Hi, small machining shops keep telling us that someone has to stand at the tool press all day, moving toolholders between press and rack. I'd like us to build a six-axis robot arm for that, with a gripper and a camera, that works on the bench beside people without a fence. The holders are 38 mm round, stand upright and weigh about 1 kg. We'd sell about 1,000 arms a year at a middling price: cost counts, but not above reliability.

It needs 900 mm of reach from the shoulder axis to the last joint's axis, and 4 kg of payload at the tool flange, gripper included, anywhere in that reach and all day long. The three big joints should do 180°/s and the wrist 225°/s. Base and tool turn 270° either way, the elbow 155°, the others 180°. It should come back to a taught point within 0.1 mm. Complete with gripper and whatever it stands on, keep it under 30 kg, so that two people can lift it. If it's unbolted and put back, the tool should return within 0.5 mm. The tool flange must be ISO 9409-1-50-4-M6, because customers will fit other grippers.

The air has oil mist and dust in it, so IP54. Our control box gives 48 V DC on separately switched feeds, has 24 V and RS-485 for a gripper and a safety relay, and talks EtherCAT. Plan on about 220 W in normal running. The arm must notice when it bumps into someone and stop. When the power goes it has to stay up by itself, with no more than 80 mm of sag at the gripper. A technician should be able to change one joint at the customer's without rewiring the whole arm. Processes and suppliers are up to you.

The designer's answer:

## The shoulder sets the size

Links of 429 and 411.5 mm and a wrist step of 106 mm put the last axis 946 mm from the shoulder. With the tool pointing outward, the flange is 954 mm out, and the payload alone asks 4 × 9.81 × 0.954 = 37 N m. With the arm's own weight I estimate 125 to 133 N m at J2.

The wrist is easy by comparison. With the load at the gripper's fingers, 0.30 m from J4, it asks 4 × 9.81 × 0.30 = 12 N m, plus a few for the wrist itself. So I use two sizes of one joint module, three of each.

| Choice | Taken | Alternative, and why it loses |
|---|---|---|
| Elbow | Forearm beside the upper arm | In one plane, folded to 155°, tubes of 52 and 40 mm radius overlap to about 200 mm from the elbow |
| Gear | Strain wave, 100:1 | A planetary gear with 3 arcmin of play lets the tool wander 0.8 mm |
| Large gear | Size 25, 110 mm across | Size 32 is 142 mm across; scaled by volume, three add about 4.4 kg, which, even without a toolholder, leaves less than 1 kg under the 30 kg limit for the larger housings round them |
| Brake | Pins that catch a ratchet | A friction brake's coil must hold back its whole clamping spring, 110 N here; the pins' four springs push with 2.3 N |
| Wires | Twisting through hollow joints | Outside, six joints' wires need loops that catch on people and machines |

The forearm lies 129.7 mm from the upper arm, axis to axis, which leaves 38 mm between the bare tubes and brings the forearm's axis within 17 mm of the base axis.

## What each joint has to give

| | J1 to J3 | J4 to J6 |
|---|---|---|
| Gear, mean / repeated peak | 108 / 157 N m | 39 / 54 N m |
| Motor | 1.4 N m, 3,030 rpm | 0.5 N m, 3,788 rpm |
| Output speed at the true 101:1 | 3,030 / 101 = 30 rpm = 180°/s | 37.5 rpm = 225°/s |
| Housing diameter | 120 mm | 90 mm |

At J2 the full load lies under the gear's peak but over its mean limit. The controller therefore keeps each cycle's mean below 108 N m and parks a waiting arm on its brakes. A mean of 108 N m also needs 77% gear efficiency from a 1.4 N m motor, which must be measured.

The gear's crossed roller bearing carries the link. The motor shaft runs in two thin ball bearings; the rear one is clamped and takes the gear's thrust, and a wave washer preloads the front one.

The upper arm tube is thinnest at its waist: 48 mm outer radius, 45.5 mm bore radius. A hard stop of 260 N m gives 260,000 / 16,700 = 16 MPa there. The forearm tube's elbow end, 77 mm outside and 70 mm inside less eight screw holes, sees about 25 MPa. Strength is no concern in either: tripled at a hole's edge, 25 MPa is still under 6061-T6's fatigue strength of 97 MPa.

## Staying up without power

Springs lift two 4 mm pins into a four-lobed ratchet on the motor shaft. The pins catch by 1.4 mm and clear it by 1.1 mm when a solenoid pushes them back. A rigid catch would hammer the gear, so the pins ride on a disc clamped between two friction linings. It slips at 2 × 0.4 × 110 N × 0.029 m × 100 = 255 N m at a large joint; shims keep that between 220 and 260 N m, and the gear bears 284 N m for a moment. Should friction fall from 0.4 to 0.3, at least 165 N m remains, 1.2 times the worst load.

The price is free travel. The shaft can turn up to 90° before a lobe meets a pin, which is 0.9° at the joint. With J2, J3 and J4 all at their worst, the toolholder sinks 0.0157 × (1.12 + 0.69 + 0.28) m = 33 mm, plus any slip. A tilted wrist that loads J5 too adds about 1 mm.

## Wires that turn 270°

A cable tube, fixed to the output, runs through each hollow motor shaft. Rubber grips at both ends make the wires twist along a known length and not at their crimps. J1 has 153 mm for 270°, or 1,770°/m; J4 and J5 ask 2,030°/m. I allow 2,990°/m for fine-stranded AWG22. J6 asks 2,270°/m, but carries only AWG26, allowed 3,950°/m. Those limits need a life test.

Each joint has its own drive board, and a separate plugged link runs from joint to joint. Motors, logic and brakes have separate 48 V feeds, so a stop can cut motors and brakes while the controllers stay awake. The gripper's cable runs outside, in a conduit as far as the forearm, so customers can change grippers.

## Holding an oily toolholder

A bought 130 N parallel gripper carries two vee fingers with rubber pads. Each pad presses with 130 / (2 cos 30°) = 75 N; at a friction of 0.3 four pads hold 90 N against a weight of about 9 N. The camera sits in a pod beside the flange with its own lamps. Dowels with 0.02 mm of play locate pod and flange; whether calibration survives dismantling is to be tested.

## Pieces for 1,000 arms a year

| Pieces | Material | Process and what it asks |
|---|---|---|
| Housings, elbow | A356 | Gravity die casting on sand cores, which form the branching hollows; 1.5 mm of stock on machined faces |
| Base | A356 | Gravity die casting without a sand core; its room opens downward |
| Arm tubes, joint rings, flanges, bearing plates, tool body | 6061-T6 | Turning, then drilling and some milling; basically round shapes |
| Motor shafts | 42CrMo4 | Turning, ground journals |
| Ratchets | C45 | Turning, milling, hardening |
| Brake disc; preload plate and lever | C45; DC01 | Stamping; pivot holes reamed in line after bending |
| Joint caps | TPU | Injection moulding; drafted skirts |
| Seal bands; cap gaskets | NBR; silicone | Rubber moulding |
| Base cover | 5052-H32 | Laser cutting |

High-pressure die casting can't use these sand cores, and milling the housings from solid would turn most of each block into chips. Gears, motors, bearings, encoder rings, solenoids, gripper and camera are bought.

## Building it, and changing one joint

The stator is bonded into its housing; shaft, gear and output flange follow from the front, brake, encoders and boards from the rear. The wave generator goes on after the gear is screwed down, through the gear's open end. Links are then joined from the base outward.

To free a joint's output, the technician slides its seal band aside and takes out twelve radial screws. The other side parts at the next joint or at a tube end. The links unplug, and dowels restore the angles, but 0.1 mm of play at 47 mm radius is 2.4 mm at 1.12 m, so the joint must be recalibrated.

The foot stands on a plate that stays screwed to the bench. Two 6 mm pins, 156 mm apart, fit holes of 6.03 mm, one of them a slot.

## Check against the brief

The model that follows doesn't yet have J2's stronger drive, ratchets with more lobes, cutter caps of its own or the gripper's new feed, which are asked for here; all four must be settled before its release.

- **Reach 900 mm:** met, 946 mm.
- **4 kg everywhere, all day:** partly missed. Held still at full reach, the load stays under the gear's peak, but continuous work is limited to an estimated 4 kg at 768 mm or 1.9 kg at 900 mm. J2 must get the high-torque SHG gear of the same size, whose mean limit of 140 N m has to be checked against the measured load, estimated at 133 × 900 / 946 = 127 N m. Its motor must give at least 133 / (100 × 0.77) = 1.73 N m, more if the gear's efficiency is lower, and the drive board's 8.5 A motor plug must grow to suit 7.9 × 1.73 / 1.4 = 9.8 A; all three have to be costed, and the gear's life and the motor's heat worked out.
- **Speeds:** partly missed. The motors' rated speeds give 180 and 225°/s, but the always-on speed limit below will hold the outstretched arm under them. The buyer must say whether that will do; if not, a safety scanner has to lift the limit while nobody is near. The gear's flexspline is fixed and its circular spline turns, which makes the true ratio 101:1; motors for 3,000 and 3,750 rpm would give only 178 and 223°/s. The motors are therefore wound for 30 × 101 = 3,030 and 37.5 × 101 = 3,788 rpm, which costs about 1% more current. Acceleration under full load is to be tested.
- **Travel:** met axis by axis. There are no end stops, and the controller refuses poses in which links meet each other or the toolholder; it has to be told how far the capped cutter stands out.
- **Return within 0.1 mm:** to be tested.
- **Under 30 kg:** met by estimate, 25.9 kg with mounting plate, gripper and a toolholder. J2's motor, 0.75 kg in the model, must grow by 24%, which with a housing about 5 mm longer adds some 0.2 kg.
- **Refitting within 0.5 mm:** to be tested. From one end of the pins' play to the other the foot turns by 0.06 mm over 156 mm, which is about 0.43 mm at 1.12 m.
- **ISO flange:** met: four M6 on a 50 mm circle, 63 mm pilot, 6 mm pin.
- **IP54:** every joint has a seal; to be tested.
- **38 mm toolholders of 1 kg:** the vee fingers fit them; the grip on oily steel is to be tested.
- **EtherCAT:** wired, with each drive board and the tool board as a node; their circuits are still to be designed and tested.
- **48 V, 220 W:** voltage met, power missed by estimate. The motors alone take about 4.6 A × 48 V = 221 W, to be tested; logic, gripper and brakes add up to 67 + 24 + 6 = 97 W. Cycles must slow or the supply grow.
- **Beside people without a fence:** missed as long as the gripper's outer cable can catch on them; its new feed is still to be worked out. The gripper's 185 N peak must also be kept below the 140 N that ISO/TS 15066 allows on fingers.
- **Noticing a bump:** sensed from motor current, without torque sensors; to be tested. At 180°/s a gripper 1.12 m out moves at 3.5 m/s, so the controller also needs a safety-rated speed limit, to be set from measured contact forces and always on, because nothing tells the arm who is near; cycles will take longer. No such limit makes a cutter's bare edges safe, so whoever sets a cutter in its toolholder, or brings one back from a machine, slips a plastic cap over it, which stays on while the arm carries it. The caps must still be added to the arm's parts; whether a press takes capped cutters is to be tested.
- **Sag below 80 mm:** missed if the brake's friction falls. Free travel is about 34 mm; slip on top is to be tested. The fall gives J2 133 × 0.0157 = 2.1 J, which at a friction of 0.3 could take 2.1 / (165 − 133) = 0.066 rad or 73 mm of slip: too much, so the ratchet needs more lobes. In mid-move the control box must also feed the drives for 1.2 s while they stop, which the buyer has yet to confirm.
- **Changing one joint:** met by the separate links and dowelled connections.
- **Middling price:** not costed yet; to be done before release.

The outer gripper cable is the weakest point for life. Near the ends of wrist travel its loops flex hard, so I treat conduit and cable as wearing parts. They can also catch on people, so the gripper must get its 24 V and RS-485 from the tool board instead, through a socket that still lets customers change grippers. The stop must cut this 24 V, because the board's own feed stays on; the board's load and added cost have to be worked out.

design.py (build123d, millimetres) builds the pieces and their assembly, and ends with product, the parts list, where each made piece names the folder of its shop programs. Its other words: bodies: what moves as one, the first standing still; joins: how the copies of a body hold; joints: a tree, each at 0 in the pose drawn; couples: gears, screws, belts and cables; followers: pushed along until they touch; springs: their two ends; order: each copy with the way it comes from, and how far; show: about six seconds of the product at work; stands: false if it is held, hung or bolted down; mounted: what a wall, door or bench holds; yearly: how many are made in a year; spec: the ratings, loads, sizes and flows of such a product; drives: what moves each axis; tools: tool points with their payload; harnesses: wires and cables with their ends, holds and runs, cut to length. Part 1 of 4:

FILE: design.py
"""TM5-900: a six-axis collaborative arm with camera pod, parallel gripper and outer conduit."""

import math
from functools import cache
from types import SimpleNamespace as Sizes

from build123d import *


# Links
SHOULDER_HEIGHT = 145.2
UPPER_ARM_LENGTH = 429
FOREARM_LENGTH = 411.5
UPPER_ARM_OFFSET = 146
FOREARM_OFFSET = 129.7
WRIST_STEP = 106
FLANGE_DISTANCE = 113.15

BASE_TURN = -3
UPPER_ARM_LEAN = 25.5
FOREARM_LEAN = 138

# Fits and threads. Screws and spacers go in with thread locker, which also seals those that pass through the pod's tray; on screws through plastics it is a dry patch.
SEAM = 0.2
PILOT_PLAY, LINK_PLAY = 0.02, 0.04  # on the radius, off the spigot: inside a joint, and between links
BOND_GAP = 0.02  # on the radius
PRESS = 0.02  # on the radius, onto the shaft
STRETCH = 0.6  # the whole section of a rubber band is moulded this much nearer the axis than it sits
LEAD_IN = 0.4
EDGE_BREAK, BREAK_DEPTH = 0.3, 0.5  # on cut edges that a hand meets; on a casting it is the flank of a vee this deep
PITCH = {2: 0.4, 3: 0.5, 4: 0.7, 6: 1.0, 8: 1.0, 10: 1.5, 20: 1.5, 38: 0.75, 48: 0.75}
CLEARANCE = {2: 2.4, 3: 3.4, 4: 4.5, 6: 6.6, 8: 9, 10: 11}
COUNTERBORE = {3: 6, 4: 7.5, 6: 11, 8: 15}
COUNTERSINK = 2.24  # head diameters of ISO 10642, by thread size
SUNK = 0.3  # countersunk heads lie this far under a round face
DOWEL, DOWEL_SLIP, DOWEL_SEAT, RING_DOWEL, TUBE_DOWEL = 3, 3.1, 4, 16, 8
TOOL_DOWEL, DOWEL_FIT, DOWEL_SLOT = 8, 3.02, 1  # these clock the tool flange and the camera pod

# Joint modules. z runs from the face of the link that the output drives toward the cap, x toward the housing's branch.
# Single values that end in _r are radii; pairs are (from z, to z), but lead_slot is (from radius, to radius) and bearings the z where each of the two starts; slanted planes are (z on the axis, degrees).
LARGE = Sizes(
    name="Large", skin_r=60, nose_r=57.5, nose=19.2, swell=95, rim=(125.5, 22.5), band=(133.7, 17.5), crown=(160, 2),
    bright=6, backing=8.5, cap_angles=(45, 135, 225, 315), cap_r=52.5, cap_post=55,
    screw=4, ring_screws=12, seat_r=47, spigot_r=53, spigot=2, ring_bore_r=42.4, lip=8, ring_screw=12, dowel_angle=97,
    collar_in_r=51, collar_r=55, radial_z=13.2, radial_screw=10, radial_thread=10.5,
    web=(4, 10.5), hub_r=28, hub=-1.5, neck_r=15, neck=-7, tube_r=11, tube_seat_r=10.5, tube_bore_r=9.5, bush=-6,
    gear_r=55, gear_circle_r=51, gear_screw=35, spline_r=42.5, spline_circle_r=38.5, spline_screw=25,
    mesh_r=32.2, race_r=44, race=(23, 43), plate=(46.5, 50), plate_hub_r=28, wave_r=18.5, wave=(12, 22),
    journal_r=17.5, snap_r=16.95, bearing_r=23.5, retainer=48, bearings=(3, 41), shaft_bore_r=12, rotor_seat_r=16.5, tail_r=15.5, ratchet_seat_r=14, groove_r=13.3, circlip=1.5,
    stator_r=42.5, winding_r=40, rotor_r=25, stack=(58, 78), overhang=6, room_r=56, floor=95, lead_slot=(35.5, 35.5),
    rated=108, peak=157, speed=180, brake_load=110)  # the brake is shimmed to slip at 220 to 260 N m at the joint, and holds 190 at a friction of 0.3; the gear bears 284 for a moment
SMALL = Sizes(
    name="Small", skin_r=45, nose_r=43, nose=12.2, swell=66, rim=(85.5, 20), band=(89, 18.5), crown=(111, 5),
    bright=3, backing=4.2, cap_angles=(60, 180, 300), cap_r=36.5, cap_post=36.7,
    screw=3, ring_screws=8, seat_r=34.8, spigot_r=39.5, spigot=1.5, ring_bore_r=30.6, lip=4.5, ring_screw=8, dowel_angle=45,
    collar_in_r=38.2, collar_r=41.2, radial_z=7.7, radial_screw=8, radial_thread=6.1,
    web=(2.5, 7.5), hub_r=22, hub=-3.5, neck_r=11, neck=-6.3, tube_r=8, tube_seat_r=7.8, tube_bore_r=7, bush=1,
    gear_r=40, gear_circle_r=37, gear_screw=30, spline_r=30, spline_circle_r=27, spline_screw=16,
    mesh_r=22.2, race_r=31, race=(15, 31), plate=(34, 37), plate_hub_r=20.8, wave_r=13.5, wave=(8.5, 16.5),
    journal_r=12.5, snap_r=12.1, bearing_r=18.5, retainer=38, bearings=(0, 28), shaft_bore_r=9, rotor_seat_r=12, tail_r=11.8, ratchet_seat_r=11, groove_r=10.5, circlip=1.2,
    stator_r=30, winding_r=27.5, rotor_r=17.5, stack=(41.5, 54.5), overhang=4, room_r=41.5, floor=64.5, lead_slot=(24, 35.5),
    rated=39, peak=54, speed=225, brake_load=30)  # the brake is shimmed to slip at 60 to 75 N m at the joint; the gear bears 108 for a moment
RATIO = 100  # nominal; with the flexspline fixed, the motor turns 101 times for one turn of the output
GEAR_SCREWS, SPLINE_SCREWS = 12, 16  # the gear's fixed and output circles
GEAR_THREAD = 9.5
BEARING_WIDTH = 7
PRELOAD_ROOM = 0.8  # for the wave washer under the front bearing
RETAINER_T, RETAINER_HUB, RETAINER_THREAD, RETAINER_SLOT = 5, 4, 4.5, (3, 1.5)  # the threaded ring that clamps the rear bearing
AIR_GAP = 0.5
CORD = 1  # O-rings
THROAT_R = 28.25  # between motor and brake
LEAD_ANGLE, LEAD_SLOT = 120, 10  # the way of the motor's leads
STOCK = 1.5  # on the machined faces of castings

# Brake, encoders and boards, alike in all six joints; heights are above the housing's floor
POST_R, POST_ANGLES, POST_THREAD, EAR_R = 36.5, (60, 180, 300), 7, 4
DISC_R, DISC_T, BRAKE_BORE_R, WAVE_SPRING, BRAKE_SHIM = 31, 2, 16.5, 1, (50, 62, 0.3)
LINING_T, LINING_BORE_R, TAB_R, TAB_ANGLES = 1, 27, 32.5, (90, 270)
DISC_Z = -BRAKE_SHIM[2] - WAVE_SPRING - LINING_T  # the disc's upper face
BRAKE_SEAT = DISC_Z - DISC_T - LINING_T
PRELOAD_T, PRELOAD_BORE_R = 1.5, 24
PIN_R, PIN_D, GUIDE_HOLE, GUIDE_TAIL, GUIDES = 20, 4, 4.1, 3, 4
SLIDER_R, SLIDER_HUB_R, SLIDER, SLIDER_RIM, STROKE = 25.5, 23.5, (-0.8, 4.2), 2, 2.5
STOP_ANGLES, STOP_PIN_HOLE, STOP_PIN_H = (0, 180), 3.98, 3  # the pins clear the ratchet by 1.1, and catch two opposite lobes by 1.4
RATCHET_Z, RATCHET_T, RATCHET_R, LOBE_R, LOBES, FLAT = 8.3, 2, 17.5, 21.7, 4, 0.8
RATCHET_HUB_Z, RATCHET_WALL, LOBE_ROOT, TOLERANCE_RING, TOLERANCE_WAVE = 4.8, 1.7, 3, (5.5, 9.5), 0.5
PIVOT_X, PIVOT_Z, PIVOT_D, PIVOT_HOLE, LUG_W, LUG_Y = 27.5, 7, 2, 2.05, 7, 24.6  # eyes and lugs are reamed in line, so that the lever can't tip on its pin
LEVER_T, LEVER_Y, LEVER_TOP, LEVER_TAB = 1, 24.3, 12.3, 33  # the guide pins pass 0.8 inside its arms when the disc slips
SOLENOID_Y, SOLENOID_Z, SOLENOID_SIZE, SOLENOID_SCREWS, SOLENOID_LUG = -30, 15.5, (16, 14, 25), (22, 34), (10, 38)
SOLENOID_THREAD, PLUNGER_R, PLUNGER = 3.2, 3, (3, 19)
SPRING_D, SPRING_WIRE, SPRING_COILS, SPRING_FREE = 4.2, 0.25, 5, 9  # four give 1 N engaged and 2.3 N released
SPRING_ANGLES, SPRING_POCKET = (67.5, 157.5, 247.5, 337.5), (4.5, 3)
SPRING_LENGTH = SLIDER[0] + SPRING_POCKET[1] - DISC_Z
# Each encoder ring has two tracks of 32 and 31 pole pairs; the field of its 2 mm poles has fallen to 2% at the other ring's sensor.
SHAFT_END, TUBE_END, ENCODER_R, SENSOR_R, MOTOR_RING, OUTPUT_RING, SET_SCREW = 15.5, 24, 22.3, 18.4, (12, 16), (20.6, 24.5), 6
MOTOR_SET_Z, OUTPUT_SET_Z = 13.8, 22.4
STEADY_R, STEADY_SEAT_R, STEADY_Z = 11.5, 12.5, 17
BOARD_T, BOARD_R, BOARD_HOLE_R, SPACERS = 1.6, 40.3, 8, (16, 8)
ENCODER_BOARD_Z = PRELOAD_T + SPACERS[0]
DRIVE_BOARD_Z = ENCODER_BOARD_Z + BOARD_T + SPACERS[1]
ENCODER_LINK_ANGLE, LINK_PEG = 328, 1.7
BOARD_NOTCHES = ((0, 29, 15), (LEAD_ANGLE, 29, 12), (270, 22, 18), (ENCODER_LINK_ANGLE, 32, 9))  # angle, inner radius, width
TUBE_MOUTH, BRANCH_MOUTH, MOTOR_MOUTH, ENCODER_MOUTH, BRAKE_MOUTH = 17, 23, 21, 29.5, (11, -18.5)  # where the boards' sockets open
BUS_SOCKETS = {"IN": (0, -13.5), "OUT": (13.5, -9.6)}  # from the base, and on toward the tool
ENCODER_NETS = ("+12V", "GND", "ENC_SCK", "ENC_MISO", "ENC_MOSI", "CS_MOTOR", "CS_OUTPUT")
POWER_NETS = ("+48V", "+48V", "+48V", "+48V_LOGIC", "GND", "GND", "GND", "+48V_SAFE")
BUS_LINES, VIDEO_NETS = ("TX_P", "TX_N", "RX_P", "RX_N"), ("VIDEO_P", "VIDEO_N")

# Caps and bands
CAP_WALL, CAP_DRAFT, CAP_SEAT, NOTCH = 2.4, 0.6, 2.2, 7
BAND_LIP, CAP_SLEEVE = 1.5, (3.2, 4, 2)
SPACER_FLATS, CAP_POST_FLATS = 5, 4.5  # the corners of a large cap's posts turn 0.3 inside the edge of the milled floor
BAND_SQUEEZE, BEAD, BEAD_WIDTHS, BEAD_INSET = 0.2, 0.6, (1.2, 0.5), 1.6  # the gasket's body, and its two sealing beads
SEAL_LIP, SEAL_LAND, SEAL_SQUEEZE = 2, (0.7, 1.3), 0.4  # as fitted, the land lies so far inside the rim of the nose
FOAM_T, FOAM_GAP, FOAM_W = 2, 1.3, 3  # foam gaskets: as cut, as fitted, wide

# Arm tubes: radius at the ends and at the waist, distance of the ends from the two axes; each strap's station and angle, and the kind of its conduit holder
UPPER_TUBE = Sizes(name="Upper arm", end_r=52, waist_r=48, start=70, length=UPPER_ARM_LENGTH - 140, straps=((114, 114, "Fixed"), (305, 108, "Gliding")), strap=25,
                   bore_r=45.5, socket_r=46.5, screws=12, key=180)
FOREARM_TUBE = Sizes(name="Forearm", end_r=40, waist_r=37.5, start=60, length=FOREARM_LENGTH - 116, straps=((156, 200, "Gliding"), (332, 191, "Fixed")), strap=20,
                     bore_r=34.5, socket_r=35, screws=8, key=0)
TUBE_BAND, TUBE_BAND_T, SPIGOT_LENGTH, SPIGOT_WALL, TUBE_SCREW = 12, 1.5, 18, 7, 4
TUBE_SCREW_Z, KEY_Z, KEY_SEAT, HOUSING_KEY = 6.3, 4, 5, 180  # a radial dowel in each spigot clocks the tube by a slot
CLIP_Z, CLIP_HOLE, CLIP_RISE, CLIP_BORE = 13.5, 3.2, 4.5, 4.8  # the cable clip in a housing's spigot

# Housings: the branch's height, the distance of its face, its radius and bore; a branch carries a joint ring or a tube
BASE_HEIGHT = 55
SHOULDER_HOUSING = Sizes(joint=LARGE, z=SHOULDER_HEIGHT - BASE_HEIGHT, face=73, r=LARGE.nose_r, bore_r=40, tube=None, flare=(1.5, 12))
ARM_HOUSING = Sizes(joint=LARGE, z=UPPER_ARM_OFFSET - SHOULDER_HOUSING.face, face=UPPER_TUBE.start, r=UPPER_TUBE.end_r,
                    bore_r=UPPER_TUBE.socket_r - SPIGOT_WALL, tube=UPPER_TUBE, flare=(14, 1.5))
WRIST_HOUSING = Sizes(joint=SMALL, z=57, face=WRIST_STEP - 57, r=SMALL.nose_r, bore_r=29.5, tube=None, flare=(1.4, 1.4))
FOREARM_HOUSING = Sizes(joint=SMALL, z=WRIST_HOUSING.z, face=FOREARM_LENGTH - FOREARM_TUBE.start - FOREARM_TUBE.length, r=FOREARM_TUBE.end_r,
                        bore_r=FOREARM_TUBE.socket_r - SPIGOT_WALL, tube=FOREARM_TUBE, flare=(4.4, 4.4))
ELBOW_DROP = FOREARM_OFFSET - ARM_HOUSING.z
ELBOW_WALL, SEAT_DEPTH, ELBOW_BORE_R = 5, 14, 38

# Base
FOOT_R, FOOT_RIM, BOLT_R, BOLT_SEAT, SPOT_FACE, POCKET_R, POCKET_CENTRE = 88, 7, 74, 9, 21, 21, 82
POCKET_FILLET, PAD_ROUND, PAD_BLEND = 2, 1.5, 3
BASE_WASHER = (10.5, 20, 2)
PIN_CIRCLE_R, PIN_SPREAD = 78, 11  # a pin hole lies at each side of each bolt
BASE_PIN, BASE_PIN_HOLE, BASE_PIN_OUT, BASE_SLOT = (6, 16), 6.03, 6, 2  # the position pins
BENCH_SCREW, BENCH_HEAD = 8, 8.6
PLATE_R, PLATE_T = 94, 15
BASE_ROOM_R, BASE_BORE_R, COVER_R, COVER_T, COVER_RECESS, COVER_SCREW_R, EARTH_R, EARTH_ANGLE = 53, 32, 63, 1.5, 4, 59, 39, 150
COVER_SCREW_ANGLES = (22.5, 112.5, 202.5, 292.5)  # in full metal, clear of the bolt pockets and the gland
GLAND_Z, GLAND_FACE, MAIN_CABLE = 21, 80, 12
BASE_BOARD_R, BASE_BOARD_EDGE, BASE_POST_R, BASE_POST_ANGLES = 44, 13, 39, (80, 180, 280)  # the board's x points to the gland
MAIN_POWER_MOUTH, MAIN_BUS_MOUTH, BASE_BUS_SOCKET = (11.5, -17), (11.5, 17), (-3, 17)

# Tool end. z runs from the J6 output face toward the tool, x toward the camera.
TOOL_R, LIGHT_RING, TOOL_DISC = 45, (36, 41), 49.5
FLANGE_FACE = FLANGE_DISTANCE - WRIST_HOUSING.z
ISO_PILOT_R, ISO_RECESS_R, ISO_RECESS, ISO_CIRCLE_R, ISO_PIN, ISO_THREAD = 31.5, 15.75, 6, 25, 6, 11.5  # ISO 9409-1-50-4-M6
TOOL_BORE_R, TOOL_ROOM_R, TOOL_LEDGE, TOOL_NECK_R, TOOL_SCREW_R, TOOL_SCREWS = 24, 35, 11, 42, 38.5, 8
LAMP_ANGLES, LAMP_R, LAMP_SLOT, LIGHT_GUIDE, LIGHT_GUIDE_FOOT = range(45, 360, 45), 30.8, 14, (2.5, 6), 30  # no status lamp lies behind the pod
TOOL_SCREW_SEAT, SEALING_WASHER = 4.5, (3.1, 5.7, 1)
TOOL_POST_R, TOOL_POST_ANGLES, TOOL_POST, TOOL_BOARD_R = 29.5, (112.5, 202.5, 337.5), 16, 33.8
SOCKET_ANGLES, SOCKET_Z, SOCKET_FACE = (292.5, 67.5), 19, 43
POD_FLAT, POD_FLAT_END, POD_SCREWS, POD_THREAD, POD_HOLE, POD_HOLE_Z, POD_SEAL = 42, 34, ((-9, 29), (9, 29), (0, 9)), 5.8, 12, 19, 15
POD_DOWELS = ((-10, 9), (10, 9))
POD_X, POD_Z, POD_W, POD_CORNER, POD_WALL, POD_DRAFT = (46, 50, 100), (3, 116), 66, 9, 2, 1.5
POD_POSTS, POD_POST = [(y, z) for y in (-21, 21) for z in (15, 57)], 35
POD_RIM, POD_BOARD_X = POD_X[1] + FOAM_GAP, POD_X[1] + POD_POST
POD_BOSS_X, POD_SCREW_SEAT, BONDED_SEAL = POD_BOARD_X + BOARD_T + SPACERS[1], 3.2, (3.6, 7.5, 1)
BUTTONS, BUTTON_D = [(y, z) for y in (-9, 9) for z in (27, 45)], 8
POD_NETS = ("+24V_POD", "GND", "LAMP_ON", "KEYS")
CAMERA_NETS, LAMP_NETS, TOOL_POWER_NETS = POD_NETS[:2], ("+24V_POD", "LAMP"), ("+48V_LOGIC", "GND")
KEY_MOUTH, KEY_SOCKETS, LAMP_SOCKET = 60, {"tool": -9.5, "camera": 2.5, "lamp": 12.5}, 22.5
DIGITAL_NETS = ("+24V_TOOL", "DI_0", "DI_1", "DI_2", "DO_0", "DO_1", "DO_2", "GND")
ANALOGUE_NETS = ("+24V_TOOL", "DI_3", "DO_3", "AI", "GND")
TOOL_POWER_MOUTH, TOOL_BUS_MOUTH, TOOL_MOUTH = (-15, 8), (-15, -1.5), 22
CAMERA_X, CAMERA_Z, CAMERA_SCREWS, LAMP_POST_Y, LAMP_POST, WINDOW = 74, (78, 100), ((-9, 89), (9, 89)), 14, 5, (30, 40)

# Gripper and toolholder
GRIPPER_R, COUPLING_T, GRIPPER_SHOULDER, GRIPPER_NOSE, NOSE_T = 37.5, 13, 114, 174, 30
GRIPPER_SCREW_R, GRIPPER_SCREW_ANGLES, GRIPPER_PILOT_R = 32, (20, 160, 200, 340), 15
JAW_Y, JAW_STROKE, FINGER_Z, FINGER_SIZE, FINGER_SCREWS = 12, 25, (176, 242), (28, 15), (184, 196)
JAW_RESERVE, JAW_THREAD = 2, 8  # each jaw meets the toolholder this far before the end of its stroke
VEE, VEE_ROOT, PAD, PAD_SQUEEZE = 30, 6.5, (12, 26, 1.5), 0.2
HOLDER_Z, HOLDER_R = 226, 19
CONDUIT_R, STRAP_T, STRAP_POST, STRAP_SLOT, STRAP_HOLDER, HOLDER_WALL, GRIPPER_CABLE = 10.9, 1.5, 8, 25.4, 10, 3, 5
CONDUIT_PLAY, CLIP_FOOT = {"Fixed": 0, "Gliding": 6}, 16  # the conduit glides in the holders at both sides of the elbow


def polar(r, angle, z=0):
    return Vector(r * math.cos(math.radians(angle)), r * math.sin(math.radians(angle)), z)


def circle_of(r, count, z=0):
    """Evenly spaced points that straddle the x axis."""
    return [polar(r, (k + 0.5) * 360 / count, z) for k in range(count)]


def outward(r, angle, z):
    """A place on a round wall, with its z axis pointing out."""
    return Plane(polar(r, angle, z), x_dir=(0, 0, 1), z_dir=polar(1, angle)).location


def spokes(r, count, z, shift=0):
    return [outward(r, (k + shift) * 360 / count, z) for k in range(count)]


def slant(z, angle):
    return Plane((0, 0, z), x_dir=polar(1, angle).rotate(Axis.X, 90), z_dir=polar(1, angle + 90).rotate(Axis.X, 90))


def meridian(angle):
    return Plane((0, 0, 0), x_dir=polar(1, angle), z_dir=polar(1, angle - 90))


def broken(corners):
    """An outline's points; a corner with a third number is chamfered by that much."""
    points = []
    for k, corner in enumerate(corners):
        here = Vector(corner[:2])
        for other in (corners[k - 1], corners[(k + 1) % len(corners)]) if len(corner) > 2 else (None,):
            point = here + (Vector(other[:2]) - here).normalized() * corner[2] if other else here
            points.append((point.X, point.Y))
    return points


def half_section(corners):
    """The sketch of a round piece, from (radius, z) corners."""
    return Face(Wire.make_polygon([(r, 0, z) for r, z in broken(corners)]))


def ring_section(inner, outer, low, high):
    return [(inner, low), (outer, low), (outer, high), (inner, high)]


def turned(corners):
    with BuildPart() as piece:
        revolve(half_section(corners), Axis.Z)
    return piece.part


def tapped_hole(d, depth):
    """A thread from z = 0 down, and its core hole 1.5 pitches further."""
    core, end = (d - PITCH[d]) / 2, -depth - 1.5 * PITCH[d]
    return turned([(0, 1), (d / 2, 1), (d / 2, -depth), (core, -depth), (core, end), (0, end)])


def plain_hole(d, depth):
    return turned(ring_section(0, d / 2, -depth, 1))


def counterbored_hole(d, head, depth):
    return turned([(0, 0), (COUNTERBORE[d] / 2, 0), (COUNTERBORE[d] / 2, -head), (CLEARANCE[d] / 2, -head), (CLEARANCE[d] / 2, -depth), (0, -depth)])


def countersunk_hole(d, depth, sunk=SUNK):
    mouth, r = COUNTERSINK * d / 2 + sunk, CLEARANCE[d] / 2
    return turned([(0, 0.1), (mouth + 0.1, 0.1), (r, r - mouth), (r, -depth), (0, -depth)])


FLIP = Rot(180, 0, 0)


# Castings

def seat_thread(j):
    return j.ring_screw - (j.lip - j.screw - SUNK + j.spigot) + 2 * PITCH[j.screw]


def ring_seat(j):
    """What is cut from a link to take a joint ring: face, pilot recess, screw circle and dowel hole"""
    with BuildPart() as cut:
        revolve(half_section([(0, -j.spigot), (j.spigot_r, -j.spigot), (j.spigot_r, -SEAM, 0.3), (j.nose_r + 3, -SEAM), (j.nose_r + 3, 6), (0, 6)]), Axis.Z)
        with Locations(circle_of(j.seat_r, j.ring_screws, -j.spigot)):
            add(tapped_hole(j.screw, seat_thread(j)))
        with Locations(polar(j.seat_r, j.dowel_angle, -j.spigot)):
            add(plain_hole(DOWEL, DOWEL_SEAT + 1))
    return cut.part


def rim_break(r):
    """What is cut from the round rim of a milled face at z = 0."""
    root, flank = r - EDGE_BREAK + BREAK_DEPTH, 2 * BREAK_DEPTH
    return turned([(root, -BREAK_DEPTH), (root + flank, BREAK_DEPTH), (root - flank, BREAK_DEPTH)])


def branch_plane(h):
    return Plane((h.face, 0, h.z), x_dir=(0, 0, 1), z_dir=(1, 0, 0))


def spigot_screws(tube):
    return spokes(tube.socket_r - LINK_PLAY, tube.screws, TUBE_SCREW_Z, 0.5)


def spigot_key(tube, angle):
    return outward(tube.socket_r - LINK_PLAY, angle, KEY_Z)


def spigot(tube, key):
    """The end of a casting that an arm tube slides over, with its radial threads and dowel hole"""
    r = tube.socket_r - LINK_PLAY
    with BuildPart() as end:
        revolve(half_section([(0, -1), (r, -1), (r, SPIGOT_LENGTH, LEAD_IN), (0, SPIGOT_LENGTH)]), Axis.Z)
        with Locations(spigot_screws(tube)):
            add(plain_hole(TUBE_SCREW, SPIGOT_WALL + 2), mode=Mode.SUBTRACT)
        with Locations(spigot_key(tube, key)):
            add(plain_hole(DOWEL, SPIGOT_WALL + 2), mode=Mode.SUBTRACT)
    return end.part


def barrel_radius(j, z):
    return j.skin_r - (j.skin_r - j.nose_r) * (max(j.swell - z, 0) / (j.swell - j.nose)) ** 2


def branch_blend(h):
    """The branch, lofted from its round face to a saddle that runs out in the barrel."""
    j, face = h.joint, h.face - (0 if h.tube else SEAM)
    wrap = min(math.asin(h.r / j.skin_r) + math.radians(17), math.radians(83))
    rails = []
    for k in range(36):
        across, up = math.sin(math.radians(10 * k + 5)), math.cos(math.radians(10 * k + 5))
        z = h.z + (h.r + (h.flare[0] * (1 + up) + h.flare[1] * (1 - up)) / 2) * up
        foot = polar(barrel_radius(j, z) - 0.25, math.degrees(wrap * across), z)
        lip = Vector(face, h.r * across, h.z + h.r * up)
        knee = Vector(min(foot.X + (foot.Y - lip.Y) * math.tan(wrap * across), face - 3), lip.Y, lip.Z)
        rails.append([lip * (1 - t) ** 2 + knee * 2 * t * (1 - t) + foot * t * t for t in (0, 0.2, 0.4, 0.6, 0.8, 1)])
    sections = [Wire([Edge.make_spline(list(row), periodic=True, parameters=list(range(37)))]) for row in zip(*rails)]
    root = Wire([Edge.make_spline([Vector(0, rail[-1].Y / 2, (rail[-1].Z + h.z) / 2) for rail in rails], periodic=True, parameters=list(range(37)))])
    skin = Solid(Shell([Face(sections[0]), *Shell.make_loft(sections).faces(), *Shell.make_loft([sections[-1], root], ruled=True).faces(), Face(root)]))
    return skin.fix()


def housing_skin(h, stock=0):
    """The outside of a housing: a swelling barrel with a slanted, milled rim, and its branch."""
    j = h.joint
    with BuildPart() as skin:
        with BuildSketch(meridian(170)):
            with BuildLine():
                Bezier((j.nose_r, j.nose), (j.skin_r, (j.nose + j.swell) / 2), (j.skin_r, j.swell))
                Polyline((j.skin_r, j.swell), (j.skin_r, j.crown[0]), (0, j.crown[0]), (0, j.nose), (j.nose_r, j.nose))
            make_face()
        revolve(axis=Axis.Z)
        add(branch_blend(h))
        split(bisect_by=slant(*j.rim).offset(stock), keep=Keep.BOTTOM)
    return skin.part


def motor_roof(j):
    return j.stack[1] + j.overhang + 3


def housing_room(h, reach=10):
    """The cored inside, which runs on past the three mouths"""
    j = h.joint
    gear, ledge, top = j.gear_r - STOCK, j.plate[1] - STOCK, motor_roof(j)
    motor = [(j.stator_r - STOCK, ledge), (j.stator_r - STOCK, top), (THROAT_R, top)] if j.winding_r > THROAT_R else [(THROAT_R, ledge)]
    wall, boss, thread_end = j.gear_r + 3.5, j.gear_circle_r + j.screw + 1, j.plate[1] + GEAR_THREAD + 3
    with BuildPart() as room:
        with BuildSketch(Plane.YZ):
            with Locations((0, h.z)):
                Circle(h.bore_r)
        extrude(amount=h.face + reach + (SPIGOT_LENGTH if h.tube else 0))
        revolve(half_section([(0, 0), (wall, 0), (wall, j.plate[1] + 2), (boss, j.plate[1] + 5), (boss, thread_end), (j.stator_r + 4.5, thread_end + 3),
                              (j.stator_r + 4.5, j.floor + STOCK), (0, j.floor + STOCK)]).rotate(Axis.Z, 170), Axis.Z, mode=Mode.SUBTRACT)
        if j is LARGE:
            # Ribs under the cap's posts; behind them the wall is solid
            with BuildSketch():
                Rectangle(2 * polar(j.cap_r, j.cap_angles[0]).X, 2 * j.room_r)
                with Locations([Rot(0, 0, a) * Pos(j.cap_r - 5, 0) for a in j.cap_angles]):
                    SlotCenterToCenter(10, 16)
            extrude(amount=j.floor + STOCK, mode=Mode.SUBTRACT)
        revolve(half_section([(0, j.nose - reach), (gear, j.nose - reach), (gear, ledge), *motor, (THROAT_R, j.floor + STOCK), (j.room_r, j.floor + STOCK),
                              (j.room_r, j.crown[0] + reach), (0, j.crown[0] + reach)]).rotate(Axis.Z, 170), Axis.Z)
    return room.solids().sort_by(SortBy.VOLUME)[-1]


def lead_floor(j):
    return j.stack[1] + (j.overhang if j.winding_r > THROAT_R else -0.5)


def lining_tabs(width):
    with BuildSketch() as tabs:
        with Locations([Rot(0, 0, a) * Pos(TAB_R - 3, 0) for a in TAB_ANGLES]):
            SlotCenterToCenter(6, width)
    return tabs.sketch


def make_housing(h):
    j = h.joint
    with BuildPart() as housing:
        add(housing_skin(h))
        with Locations(branch_plane(h)):
            if h.tube:
                add(spigot(h.tube, HOUSING_KEY) - outward(h.tube.socket_r, 0, CLIP_Z) * plain_hole(CLIP_HOLE, SPIGOT_WALL + 2))
            else:
                add(ring_seat(j), mode=Mode.SUBTRACT)
        add(housing_room(h), mode=Mode.SUBTRACT)
        # Seats of gear and stator
        revolve(half_section([(0, j.nose - 1), (j.gear_r + 1 + LEAD_IN, j.nose - 1), (j.gear_r, j.nose + LEAD_IN), (j.gear_r, j.plate[1]),
                              (j.stator_r + BOND_GAP, j.plate[1], LEAD_IN), (j.stator_r + BOND_GAP, j.stack[1]), (0, j.stack[1])]), Axis.Z, mode=Mode.SUBTRACT)
        # Floor, the brake's recess and the slots for its linings' tabs
        disc_seat = j.floor + BRAKE_SEAT
        revolve(half_section([(0, disc_seat), (DISC_R + SEAM, disc_seat), (DISC_R + SEAM, j.floor), (j.room_r - 0.6, j.floor), (j.room_r - 0.6, j.floor + 3),
                              (0, j.floor + 3)]), Axis.Z, mode=Mode.SUBTRACT)
        extrude(Pos(0, 0, disc_seat) * lining_tabs(LEAD_SLOT), amount=-BRAKE_SEAT, mode=Mode.SUBTRACT)
        with BuildSketch(Plane.XY.offset(lead_floor(j))):
            with Locations(polar(sum(j.lead_slot) / 2, LEAD_ANGLE)):
                SlotOverall(j.lead_slot[1] - j.lead_slot[0] + LEAD_SLOT, LEAD_SLOT, rotation=LEAD_ANGLE)
        extrude(amount=j.floor + 1 - lead_floor(j), mode=Mode.SUBTRACT)
        with Locations([Pos(at) * FLIP for at in circle_of(j.gear_circle_r, GEAR_SCREWS, j.plate[1])]):
            add(tapped_hole(j.screw, GEAR_THREAD), mode=Mode.SUBTRACT)
        for places, depth in floor_threads(j):
            with Locations(places):
                add(tapped_hole(3, depth), mode=Mode.SUBTRACT)
    return housing.part


def floor_threads(j):
    """Places and depth of the posts' threads. In a large housing the brake's three lie over the motor's room and are tapped through"""
    posts, caps = ([Pos(polar(r, a, j.floor)) for a in angles] for r, angles in ((POST_R, POST_ANGLES), (j.cap_r, j.cap_angles)))
    return [(posts, j.floor - motor_roof(j) + 2 * PITCH[3]), (caps, POST_THREAD)] if j is LARGE else [(posts, POST_THREAD)]


def make_shoulder_housing():
    return make_housing(SHOULDER_HOUSING)


def make_arm_housing():
    return make_housing(ARM_HOUSING)


def make_forearm_housing():
    return make_housing(FOREARM_HOUSING)


def make_wrist_housing():
    return make_housing(WRIST_HOUSING)


ELBOW_MOUTH = Plane((FOREARM_TUBE.start, 0, -ELBOW_DROP), x_dir=(0, 0, 1), z_dir=(1, 0, 0))


def elbow_skin(wall=0):
    """A quarter bend from the J3 ring down to the forearm, lofted through ellipses between its throat and its back."""
    big, small, x = LARGE.nose_r, FOREARM_TUBE.end_r, FOREARM_TUBE.start
    sections = []
    for k in range(9):
        s, c = math.sin(k * math.pi / 16), math.cos(k * math.pi / 16)
        throat = Vector(x - (x - big) * c, 0, -SEAM - (ELBOW_DROP - small - SEAM) * s)
        full = (abs(s) ** 2.3 + abs(c) ** 2.3) ** (-1 / 2.3)
        back = Vector(x - (x + big) * c * full, 0, -SEAM - (ELBOW_DROP + small - SEAM) * s * full)
        across = (throat - back).normalized()
        plane = Plane((throat + back) / 2, x_dir=across, z_dir=across.cross(Vector(0, 1, 0)))
        long, wide = (throat - back).length / 2 - wall, small + (big - small) * c ** 1.3 - wall
        sections.append(Wire([Edge.make_ellipse(max(long, wide), wide, plane)]))
    return Solid.make_loft(sections)


def elbow_room(reach=10):
    """The cored inside"""
    with BuildPart() as room:
        add(elbow_skin(ELBOW_WALL))
        split(bisect_by=Plane.XY.offset(-SEAT_DEPTH), keep=Keep.BOTTOM)
        split(bisect_by=ELBOW_MOUTH.offset(-8), keep=Keep.BOTTOM)
        add(turned(ring_section(0, ELBOW_BORE_R, -SEAT_DEPTH - 2, reach)))
        with Locations(ELBOW_MOUTH):
            add(turned(ring_section(0, FOREARM_TUBE.socket_r - SPIGOT_WALL, -10, SPIGOT_LENGTH + reach)))
    return room.part


def make_elbow():
    with BuildPart() as elbow:
        add(elbow_skin())
        with Locations(ELBOW_MOUTH):
            add(spigot(FOREARM_TUBE, FOREARM_TUBE.key))
        add(elbow_room(), mode=Mode.SUBTRACT)
        add(ring_seat(LARGE), mode=Mode.SUBTRACT)
        with Locations((0, 0, -SEAM)):
            add(rim_break(LARGE.nose_r), mode=Mode.SUBTRACT)
        with Locations(ELBOW_MOUTH):
            add(rim_break(FOREARM_TUBE.end_r), mode=Mode.SUBTRACT)
    return elbow.part


GLAND_PLACE = outward(GLAND_FACE, 180, GLAND_Z)
PIN_HOLES = [Rot(0, 0, a + side * PIN_SPREAD) * Pos(PIN_CIRCLE_R, 0) for a in range(-135, 180, 90) for side in (-1, 1)]
PIN_PLACES = PIN_HOLES[::4]
COVER_SCREWS = [Pos(polar(COVER_SCREW_R, a)) for a in COVER_SCREW_ANGLES]
BENCH_HOLES = [polar(BOLT_R, a, PLATE_T) for a in range(0, 360, 90)]
EARTH_PLACE = Pos(polar(EARTH_R, EARTH_ANGLE, BASE_HEIGHT - SEAT_DEPTH)) * FLIP
BASE_LEDGE = Pos(0, 0, BASE_HEIGHT - SEAT_DEPTH) * Rot(0, 180, 0)
BASE_POSTS = [BASE_LEDGE * Pos(polar(BASE_POST_R, a)) for a in BASE_POST_ANGLES]


def base_room():
    ledge, top = BASE_HEIGHT - SEAT_DEPTH, BASE_HEIGHT + 3
    return turned([(0, -3), (BASE_ROOM_R, -3), (BASE_ROOM_R - 3, ledge, 3), (BASE_BORE_R, ledge), (BASE_BORE_R - 1, top), (0, top)])


def base_casting(stock=0):
    """The flared foot with its four bolt pockets and the gland's pad."""
    top = BASE_HEIGHT - SEAM
    with BuildPart() as foot:
        with BuildSketch(Plane.XZ):
            with BuildLine():
                Polyline((LARGE.nose_r, top), *([(LARGE.nose_r - 0.1, top + stock)] if stock else []), (0, top + stock), (0, -stock),
                         (FOOT_R + stock / 20, -stock), (FOOT_R - FOOT_RIM / 20, FOOT_RIM))
                RadiusArc((FOOT_R - FOOT_RIM / 20, FOOT_RIM), (FOOT_R - 2, FOOT_RIM + 3.5), -5)
                RadiusArc((FOOT_R - 2, FOOT_RIM + 3.5), (LARGE.nose_r, top), 110)
            make_face()
        revolve(axis=Axis.Z)
        with BuildPart(mode=Mode.PRIVATE) as pad:
            with BuildSketch(Plane.YZ):
                with BuildLine():
                    Polyline((-16, GLAND_Z + 1), (-17, -stock), (17, -stock), (16, GLAND_Z + 1))
                    ThreePointArc((16, GLAND_Z + 1), (0, GLAND_Z + 16), (-16, GLAND_Z + 1))
                make_face()
            extrude(amount=-FOOT_R)
            split(bisect_by=Plane((-GLAND_FACE - STOCK, 0, GLAND_Z), z_dir=(-1, 0, 0.05)), keep=Keep.BOTTOM)
            fillet(pad.faces().sort_by(Axis.X)[0].edges().sort_by(Axis.Z)[1:], PAD_ROUND)
        add(pad.part)
        fillet(foot.edges(Select.NEW), PAD_BLEND)
        with BuildPart(mode=Mode.SUBTRACT) as pockets:
            with BuildSketch(Plane.XY.offset(BOLT_SEAT + 1)):
                with PolarLocations(POCKET_CENTRE + 10, 4, 45):
                    SlotCenterToCenter(20, 2 * POCKET_R)
            extrude(amount=BASE_HEIGHT, taper=-3)
            fillet(pockets.edges().group_by(Axis.Z)[0], POCKET_FILLET)
        add(base_room(), mode=Mode.SUBTRACT)
    return foot.part


def make_base():
    with BuildPart() as base:
        add(base_casting())
        with Locations((0, 0, BASE_HEIGHT)):
            add(ring_seat(LARGE), mode=Mode.SUBTRACT)
        revolve(half_section(ring_section(0, COVER_R + 0.5, -1, COVER_RECESS)), Axis.Z, mode=Mode.SUBTRACT)
        revolve(half_section(ring_section(0, BASE_ROOM_R + FOAM_W, 0, COVER_RECESS + FOAM_GAP)), Axis.Z, mode=Mode.SUBTRACT)
        with Locations(circle_of(BOLT_R, 4, BOLT_SEAT + 1)):
            add(plain_hole(SPOT_FACE, 1), mode=Mode.SUBTRACT)
            add(plain_hole(CLEARANCE[10], BOLT_SEAT + 2), mode=Mode.SUBTRACT)
        with Locations([at * Pos(0, 0, COVER_RECESS) * FLIP for at in COVER_SCREWS]):
            add(tapped_hole(3, 8), mode=Mode.SUBTRACT)
        # The pin holes; one is a slot, for the second position pin
        with BuildSketch():
            with Locations(PIN_HOLES):
                Circle(BASE_PIN_HOLE / 2)
            with Locations(PIN_PLACES[1]):
                SlotCenterToCenter(BASE_SLOT, BASE_PIN_HOLE)
        extrude(amount=BOLT_SEAT + 2, mode=Mode.SUBTRACT)
        with Locations(BASE_POSTS):
            add(tapped_hole(3, 7), mode=Mode.SUBTRACT)
        with Locations(EARTH_PLACE):
            add(plain_hole(4, SEAT_DEPTH), mode=Mode.SUBTRACT)
        with Locations(GLAND_PLACE):
            add(turned([(0, 12), (14, 12), (14, 0), (10, 0), (10, -13), (9.25, -13), (9.25, -35), (0, -35)]), mode=Mode.SUBTRACT)
    return base.part


def mounting_plate_section():
    return [(0, 0), (PLATE_R, 0, 1), (PLATE_R, PLATE_T, 1), (0, PLATE_T)]


def make_mounting_plate():
    """Four sunk M8 screws hold it on the bench; the foot is then set on its two pins and bolted to it."""
    with BuildPart() as plate:
        revolve(half_section(mounting_plate_section()), Axis.Z)
        with Locations(circle_of(BOLT_R, 4)):
            Hole(5)
        with Locations(PIN_PLACES):
            Hole(BASE_PIN[0] / 2)
        with Locations(BENCH_HOLES):
            add(counterbored_hole(BENCH_SCREW, BENCH_HEAD, PLATE_T), mode=Mode.SUBTRACT)
    return plate.part


def make_base_gasket():
    return turned(ring_section(BASE_ROOM_R, BASE_ROOM_R + FOAM_W, 0, FOAM_T))


def make_base_cover():
    with BuildPart() as cover:
        with BuildSketch():
            Circle(COVER_R)
            with Locations(COVER_SCREWS):
                Circle(CLEARANCE[3] / 2 + 0.1, mode=Mode.SUBTRACT)
        extrude(amount=COVER_T)
    return cover.part


# Arm tubes

def tube_radius(tube, z):
    return tube.waist_r + (tube.end_r - tube.waist_r) * ((z - tube.length / 2) / (tube.length / 2 - TUBE_BAND)) ** 2


def tube_screw_places(tube, sunk=0):
    return [at for z in (TUBE_SCREW_Z, tube.length - TUBE_SCREW_Z) for at in spokes(tube.end_r - TUBE_BAND_T - sunk, tube.screws, z, 0.5)]


def make_tube(tube):
    seat = tube.end_r - TUBE_BAND_T
    end = broken([(tube.end_r, TUBE_BAND + EDGE_BREAK), (tube.end_r - EDGE_BREAK, TUBE_BAND), (seat, TUBE_BAND), (seat, 0, EDGE_BREAK),
                  (tube.socket_r, 0, LEAD_IN), (tube.socket_r, SPIGOT_LENGTH + 1), (tube.bore_r, SPIGOT_LENGTH + 2)])
    with BuildPart() as piece:
        with BuildSketch(meridian(90)):
            with BuildLine():
                Polyline(*end, *[(r, tube.length - z) for r, z in reversed(end)])
                ThreePointArc(end[0], (tube.waist_r, tube.length / 2), (tube.end_r, tube.length - TUBE_BAND - EDGE_BREAK))
            make_face()
        revolve(axis=Axis.Z)
        with Locations(tube_screw_places(tube)):
            add(countersunk_hole(TUBE_SCREW, 6), mode=Mode.SUBTRACT)
        with BuildSketch(outward(0, tube.key, 0), outward(0, tube.key, tube.length)):
            SlotCenterToCenter(2 * KEY_Z + 1, DOWEL_SLIP)
        extrude(amount=tube.end_r, mode=Mode.SUBTRACT)
    return piece.part


def make_upper_arm_tube():
    return make_tube(UPPER_TUBE)


def make_forearm_tube():
    return make_tube(FOREARM_TUBE)


def tube_band_section(tube):
    return ring_section(tube.end_r - TUBE_BAND_T - STRETCH, tube.end_r - STRETCH, 0, TUBE_BAND)


def make_tube_band(tube):
    return turned(tube_band_section(tube))


def make_strap(tube, k):
    z, half = tube.straps[k][0] - tube.start, tube.strap / 2
    low, high = tube_radius(tube, z - half), tube_radius(tube, z + half)
    return turned([(low, -half), (low + STRAP_T, -half), (high + STRAP_T, half), (high, half)])


def make_conduit_holder(kind):
    """The split eye for the conduit, on a foot that bridges the strap and stands on the tube at x = 0."""
    bore_r, rise = CONDUIT_R + CONDUIT_PLAY[kind], conduit_rise(kind)
    from_tube = (Align.MIN, Align.CENTER, Align.CENTER)
    with BuildPart() as holder:
        Box(HOLDER_WALL, CONDUIT_R, STRAP_SLOT + 4, align=from_tube)
        Box(rise, CONDUIT_R, STRAP_HOLDER, align=from_tube)
        Box(STRAP_T, CONDUIT_R, STRAP_SLOT, align=from_tube, mode=Mode.SUBTRACT)
        with Locations((rise, 0)):
            Cylinder(bore_r + HOLDER_WALL, STRAP_HOLDER)
            Cylinder(bore_r, STRAP_HOLDER, mode=Mode.SUBTRACT)
            Box(bore_r + HOLDER_WALL, 1, STRAP_HOLDER, align=from_tube, mode=Mode.SUBTRACT)
    return holder.part  # without its hinge and catch, and the thin web that passes under the strap


def conduit_rise(kind):
    return STRAP_POST + CONDUIT_PLAY[kind] + CONDUIT_R


def holder_seat(tube, k):
    """Where a holder's foot stands, seen from its strap."""
    z, half = tube.straps[k][0] - tube.start, STRAP_SLOT / 2 + 2
    low, high = tube_radius(tube, z - half), tube_radius(tube, z + half)
    return Pos((low + high) / 2, 0) * Rot(0, math.degrees(math.atan2(high - low, 2 * half)), 0)


# Caps and bands

def cap_body(j, wall=0):
    """The cap's outside, or with a wall its inside: a drafted skirt under a tilted crown with a raised rim."""
    r, low = j.skin_r - wall, j.band[0] - j.skin_r * math.tan(math.radians(j.band[1]))
    lean = math.tan(math.radians(CAP_DRAFT))
    with BuildPart() as crown:
        with BuildSketch(meridian(0)):
            with BuildLine():
                crest = [(r - 8.5, 0), (j.skin_r - 11.5, 0), (j.skin_r - 15, -1), (0, -1)]
                Polyline(*crest, (0, -80), (r + 12, -80), (r + 1, -8))
                RadiusArc((r + 1, -8), (r - 8.5, 0), -13)
            make_face()
        revolve(axis=Axis.Z)
    with BuildPart() as body:
        revolve(half_section([(0, low - 5), (r + 5 * lean, low - 5), (r - 70 * lean, low + 70), (0, low + 70)]), Axis.Z)
        with Locations(slant(j.crown[0] - 0.85 * wall, j.crown[1])):
            add(crown.part, mode=Mode.INTERSECT)
    return body.part


def cap_notches(j, wall=0):
    """The screws' notches in the rim, or with a wall the bosses round them."""
    with BuildPart() as notches:
        with BuildSketch(Plane.XY.offset(j.floor + j.cap_post + (0 if wall else CAP_SEAT))):
            with Locations([Rot(0, 0, a) * Pos(j.cap_r + 8, 0) for a in j.cap_angles]):
                SlotCenterToCenter(16, NOTCH + 2 * wall)
        extrude(amount=20, taper=-2)
    return notches.part


def cap_screw_holes(j):
    """Each grips a steel sleeve, on which the screw's sealing washer stops when it has squeezed the seat by 0.2."""
    r = CAP_SLEEVE[1] / 2 - PRESS
    return [Pos(polar(j.cap_r, a, j.floor + j.cap_post)) * turned(ring_section(0, r, -1, CAP_SEAT)) for a in j.cap_angles]


def make_cap(j):
    with BuildPart() as cap:
        add(cap_body(j))
        add(cap_notches(j), mode=Mode.SUBTRACT)
        add(cap_body(j, CAP_WALL) - cap_notches(j, 1.8), mode=Mode.SUBTRACT)
        add(cap_screw_holes(j), mode=Mode.SUBTRACT)
        split(bisect_by=slant(*j.band), keep=Keep.TOP)
    return cap.part


def band_radii(j):
    lip = j.skin_r - CAP_WALL - 0.5
    return lip - 1.1, lip, j.skin_r


def band_face(j):
    return j.rim[0] - BAND_SQUEEZE, j.rim[1]


def sealing_bead(j, z, angle, height):
    """A tapered bead on a slanted face."""
    with BuildPart() as bead:
        for side, mode in ((1, Mode.ADD), (-1, Mode.SUBTRACT)):
            for rise, width in zip((0, height), BEAD_WIDTHS):
                r = j.skin_r - BEAD_INSET + side * width / 2
                with BuildSketch(slant(z + rise, angle)):
                    Ellipse(r / math.cos(math.radians(angle)), r)
            loft(mode=mode)
    return bead.part


def make_band(j):
    """The wedge-shaped gasket between housing and cap, with a lip that stands inside the cap and a bead on each face. It is drawn free;
    at 20 Shore A, under 200 N press beads and body together by 1.4, where posts, rim and mouldings stray by 0.5."""
    inner, lip, outer = band_radii(j)
    with BuildPart() as band:
        revolve(half_section(ring_section(inner, outer, 0, j.crown[0])), Axis.Z)
        split(bisect_by=slant(*j.band), keep=Keep.BOTTOM)
        revolve(half_section(ring_section(inner, lip, 0, j.crown[0])), Axis.Z)
        split(bisect_by=slant(j.band[0] + BAND_LIP, j.band[1]), keep=Keep.BOTTOM)
        split(bisect_by=slant(*band_face(j)), keep=Keep.TOP)
        add([sealing_bead(j, *band_face(j), -BEAD), sealing_bead(j, *j.band, BEAD)])
    return band.part


# Turned pieces of a joint

def joint_ring_section(j):
    pilot, top = j.spigot_r - LINK_PLAY, j.nose - 2 * SEAM
    return [(j.ring_bore_r, -j.spigot), (pilot, -j.spigot, 0.3), (pilot, 0), (j.nose_r, 0, 0.3), (j.nose_r, j.bright, 0.3), (j.collar_r, j.bright),
            (j.collar_r, top, 0.3), (j.collar_in_r, top, LEAD_IN), (j.collar_in_r, j.lip), (j.ring_bore_r, j.lip)]


def make_joint_ring(j):
    """The bright ring: it is screwed to one link, and its collar takes the output flange of the next joint."""
    with BuildPart() as ring:
        revolve(half_section(joint_ring_section(j)).rotate(Axis.Z, 10), Axis.Z)
        with Locations(circle_of(j.seat_r, j.ring_screws, j.lip)):
            add(counterbored_hole(j.screw, j.screw + SUNK, j.lip + j.spigot), mode=Mode.SUBTRACT)
        with Locations(polar(j.seat_r, j.dowel_angle, j.lip)):
            add(plain_hole(DOWEL + 0.2, j.lip + j.spigot), mode=Mode.SUBTRACT)
        with Locations(spokes(j.collar_r, GEAR_SCREWS, j.radial_z)):
            add(countersunk_hole(j.screw, 5), mode=Mode.SUBTRACT)
    return ring.part


def backing_ring_section(j):
    return ring_section(j.collar_r + 0.15, j.nose_r, j.bright, j.backing)


def make_backing_ring(j):
    """It backs the seal band, and sets how hard its lip presses."""
    return turned(backing_ring_section(j))


def seal_ring_section(j):
    bore, rim, tip = j.collar_r - STRETCH, j.nose_r - STRETCH, j.nose + SEAL_SQUEEZE
    return [(bore, j.backing), (rim, j.backing), (rim, tip - SEAL_LIP), (rim - SEAL_LAND[0], tip), (rim - SEAL_LAND[1], tip), (bore, tip - SEAL_LIP)]


def make_seal_ring(j):
    """It covers the radial screws, and its greased lip presses on the housing's nose."""
    return turned(seal_ring_section(j))


def output_flange_section(j):
    rim, washer, tube = j.collar_in_r - PILOT_PLAY, j.bearings[0] - PRELOAD_ROOM, j.tube_seat_r
    step = j.ring_bore_r - 0.3
    return [(j.tube_bore_r, j.neck, LEAD_IN), (j.neck_r, j.neck, LEAD_IN), (j.neck_r, j.hub), (j.hub_r, j.hub, LEAD_IN), (j.hub_r, j.web[0]), (step, j.web[0]), (step, j.lip),
            (rim, j.lip, 0.6), (rim, j.nose - 0.7, 0.3), (j.spline_r + PILOT_PLAY, j.nose - 0.7, LEAD_IN), (j.spline_r + PILOT_PLAY, j.web[1]),
            (j.bearing_r, j.web[1], LEAD_IN), (j.bearing_r, washer), (j.bearing_r - 2.5, washer), (j.bearing_r - 2.5, washer - 0.5), (tube, washer - 0.5, LEAD_IN),
            (tube, j.neck + 1), (j.tube_bore_r, j.neck + 1)]

def make_output_flange(j):
    """It carries the circular spline, the front bearing and the cable tube"""
    with BuildPart() as flange:
        revolve(half_section(output_flange_section(j)).rotate(Axis.Z, 7), Axis.Z)
        with Locations(circle_of(j.spline_circle_r, SPLINE_SCREWS, j.web[1])):
            add(plain_hole(CLEARANCE[j.screw], j.web[1] - j.web[0]), mode=Mode.SUBTRACT)
        with Locations(spokes(j.collar_in_r, GEAR_SCREWS, j.radial_z)):
            add(tapped_hole(j.screw, j.radial_thread), mode=Mode.SUBTRACT)
        with Locations(polar(j.seat_r, j.dowel_angle)):
            Hole(DOWEL_SLIP / 2)
    return flange.part


def bearing_plate_section(j):
    rim, low, shoulder = j.gear_r - PILOT_PLAY, j.bearings[1] - RETAINER_HUB, j.bearings[1] + BEARING_WIDTH
    return [(j.retainer / 2, low + RETAINER_THREAD), (j.retainer / 2, low), (j.plate_hub_r, low, LEAD_IN), (j.plate_hub_r, j.plate[0]), (rim, j.plate[0], 0.3), (rim, j.plate[1], LEAD_IN),
            (j.bearing_r - 2, j.plate[1]), (j.bearing_r - 2, shoulder), (j.bearing_r, shoulder), (j.bearing_r, low + RETAINER_THREAD + LEAD_IN)]


def make_bearing_plate(j):
    """It closes the gear toward the motor and carries the rear bearing"""
    with BuildPart() as plate:
        revolve(half_section(bearing_plate_section(j)), Axis.Z)
        with Locations(circle_of(j.gear_circle_r, GEAR_SCREWS, j.plate[1])):
            Hole(CLEARANCE[j.screw] / 2)
    return plate.part


def retainer_section(j):
    low, high = j.bearings[1] - RETAINER_T, j.bearings[1]
    return [(j.bearing_r - 2, low, 0.2), (j.retainer / 2, low, 0.5), (j.retainer / 2, high, 0.5), (j.bearing_r - 2, high, 0.2)]


def make_bearing_retainer(j):
    """Screwed into the bearing plate with thread locker, it clamps the rear bearing, which takes the gear's thrust both ways"""
    with BuildPart() as ring:
        revolve(half_section(retainer_section(j)), Axis.Z)
        with BuildSketch(Plane.XY.offset(j.bearings[1] - RETAINER_T)):
            Rectangle(RETAINER_SLOT[0], j.retainer + 2)
        extrude(amount=RETAINER_SLOT[1], mode=Mode.SUBTRACT)
    return ring.part


def motor_shaft_section(j):
    front, rear, end = j.bearings[0], j.bearings[1], j.floor + SHAFT_END
    wave, rotor, ratchet, collar = j.wave_r - BOND_GAP, j.rotor_seat_r - BOND_GAP, j.ratchet_seat_r - BOND_GAP, j.wave_r + 0.8
    return [(j.shaft_bore_r, front), (j.journal_r, front, LEAD_IN), (j.journal_r, front + BEARING_WIDTH), (wave, front + BEARING_WIDTH, 0.3), (wave, j.wave[1]),
            (collar, j.wave[1]), (collar, rear), (j.journal_r, rear), (j.journal_r, j.stack[0]), (rotor, j.stack[0]), (rotor, j.stack[1] + 1), (j.tail_r, j.stack[1] + 3),
            (j.tail_r, j.floor + RATCHET_HUB_Z), (ratchet, j.floor + RATCHET_HUB_Z), (ratchet, end, LEAD_IN), (j.shaft_bore_r, end)]


def shaft_grooves(j):
    """For the rear bearing's snap ring, the tolerance ring and the ratchet's circlip: inner and outer radius, from z, to z."""
    snap, clip, width = j.bearings[1] + BEARING_WIDTH, j.floor + RATCHET_Z + RATCHET_T, j.circlip + 0.1
    return [(j.snap_r, j.journal_r + 0.5, snap, snap + width), (j.ratchet_seat_r - TOLERANCE_WAVE, j.tail_r, *[j.floor + z for z in TOLERANCE_RING]),
            (j.groove_r, j.tail_r, clip, clip + width)]


def make_motor_shaft(j):
    """Hollow, with three grooves, and two flats for the encoder ring's set screw"""
    with BuildPart() as shaft:
        revolve(half_section(motor_shaft_section(j)), Axis.Z)
        for groove in shaft_grooves(j):
            revolve(half_section(ring_section(*groove)), Axis.Z, mode=Mode.SUBTRACT)
        with BuildSketch(Plane.XY.offset(j.floor + RATCHET_Z + RATCHET_T)):
            with PolarLocations(j.ratchet_seat_r - FLAT, 2, 90):
                Rectangle(4, 20, align=(Align.MIN, Align.CENTER))
        extrude(amount=SHAFT_END, mode=Mode.SUBTRACT)
    return shaft.part


def cable_tube_section(j):
    low, high, socket, hub = j.neck + 1, j.floor + TUBE_END, j.bearings[0], j.floor + STEADY_Z - 0.5
    front, rear = j.tube_seat_r + PRESS, j.tube_seat_r - PILOT_PLAY
    return [(j.tube_bore_r, low, 0.2), (front, low, 0.3), (front, socket), (j.tube_r, socket), (j.tube_r, hub), (rear, hub), (rear, high, 0.3), (j.tube_bore_r, high, 0.2)]


def make_cable_tube(j):
    """Its front seat is pressed into the output flange; its rear seat carries the output encoder ring"""
    return turned(cable_tube_section(j))


def steady_bush_section():
    bore, seat, board = STEADY_R + 0.04, STEADY_SEAT_R - 0.05, ENCODER_BOARD_Z + BOARD_T
    return [(bore, STEADY_Z), (seat, STEADY_Z, 0.3), (seat, board), (seat + 1.2, board), (seat + 1.2, board + 0.8), (bore, board + 0.8, 0.3)]


def make_steady_bush():
    """Bonded in the encoder board, it steadies the far end of the cable tube and keeps its ring centred on the sensor"""
    return turned(steady_bush_section())


# Bought parts of a joint

def seal_radii(j):
    """The middle of the O-rings at the gear's output face and at its fixed face."""
    return round(j.mesh_r + 1) + CORD / 2, j.race_r + 2 + CORD / 2


def seal_groove(r, z, way):
    return [(r - 0.7, z), (r - 0.7, z + way * 0.8), (r + 0.7, z + way * 0.8), (r + 0.7, z)]


def drilled_ring(corners, circle_r, d, count=GEAR_SCREWS):
    with BuildPart() as ring:
        revolve(half_section(corners), Axis.Z)
        with Locations(circle_of(circle_r, count)):
            Hole(d / 2)
    return ring.part


def make_circular_spline(j):
    low, high = j.web[1], j.race[0] - 1
    return drilled_ring([(j.mesh_r + 0.05, low), *seal_groove(seal_radii(j)[0], low, 1), (j.spline_r, low, 0.5), (j.spline_r, high), (j.mesh_r + 0.05, high)],
                        j.spline_circle_r, CLEARANCE[j.screw], SPLINE_SCREWS)


def raceway(j, gap):
    middle = sum(j.race) / 2
    return [(j.race_r + gap, middle - 2.5), (j.race_r + 2.5 + gap, middle), (j.race_r + gap, middle + 2.5)]


def make_roller_inner_ring(j):
    low, high = j.race[0] - 1, j.race[1] - 0.5
    with BuildPart() as ring:
        revolve(half_section([(j.mesh_r + 1, low), (j.race_r, low), *raceway(j, 0), (j.race_r, high), (j.mesh_r + 1, high)]), Axis.Z)
        with Locations([Pos(at) * FLIP for at in circle_of(j.spline_circle_r, SPLINE_SCREWS, low)]):
            add(plain_hole(j.screw, 9), mode=Mode.SUBTRACT)
    return ring.part


def make_roller_outer_ring(j):
    bore, rim = j.race_r + 0.03, j.gear_r - 0.01
    return drilled_ring([(rim, j.race[0]), (bore, j.race[0]), *raceway(j, 0.03), (bore, j.race[1]), (rim, j.race[1])], j.gear_circle_r, CLEARANCE[j.screw])


def make_flexspline(j):
    face, rim = j.plate[0], j.gear_r - 0.1
    return drilled_ring([(j.mesh_r - 0.6, j.wave[0]), (j.mesh_r, j.wave[0]), (j.mesh_r, face - 1.8), (j.race_r + 1, face - 1.8), (j.race_r + 1, j.race[1]), (rim, j.race[1]),
                         (rim, face, 0.3), *seal_groove(seal_radii(j)[1], face, -1)[::-1], (j.race_r + 1, face), (j.race_r + 1, face - 1.2), (j.mesh_r - 0.6, face - 1.2)],
                        j.gear_circle_r, CLEARANCE[j.screw])


def make_wave_generator(j):
    """It enters the flexspline at its open, toothed end. It is drawn round, without the 1% that its major axis has more"""
    return turned([(j.wave_r, j.wave[0]), (j.mesh_r - 0.65, j.wave[0]), (j.mesh_r - 0.65, j.wave[1]), (j.wave_r, j.wave[1], 0.5)])


def make_bearing_ring(j, outer):
    """The outer ring is drawn with its balls and seals, which reach into the inner ring's groove"""
    seat, r = (j.bearing_r, j.journal_r + 1.93) if outer else (j.journal_r, j.journal_r + 1.9)
    return turned([(seat, 0, 0.3), (r, 0), (r, 2), (r - 0.7, BEARING_WIDTH / 2), (r, BEARING_WIDTH - 2), (r, BEARING_WIDTH), (seat, BEARING_WIDTH, 0.3)])
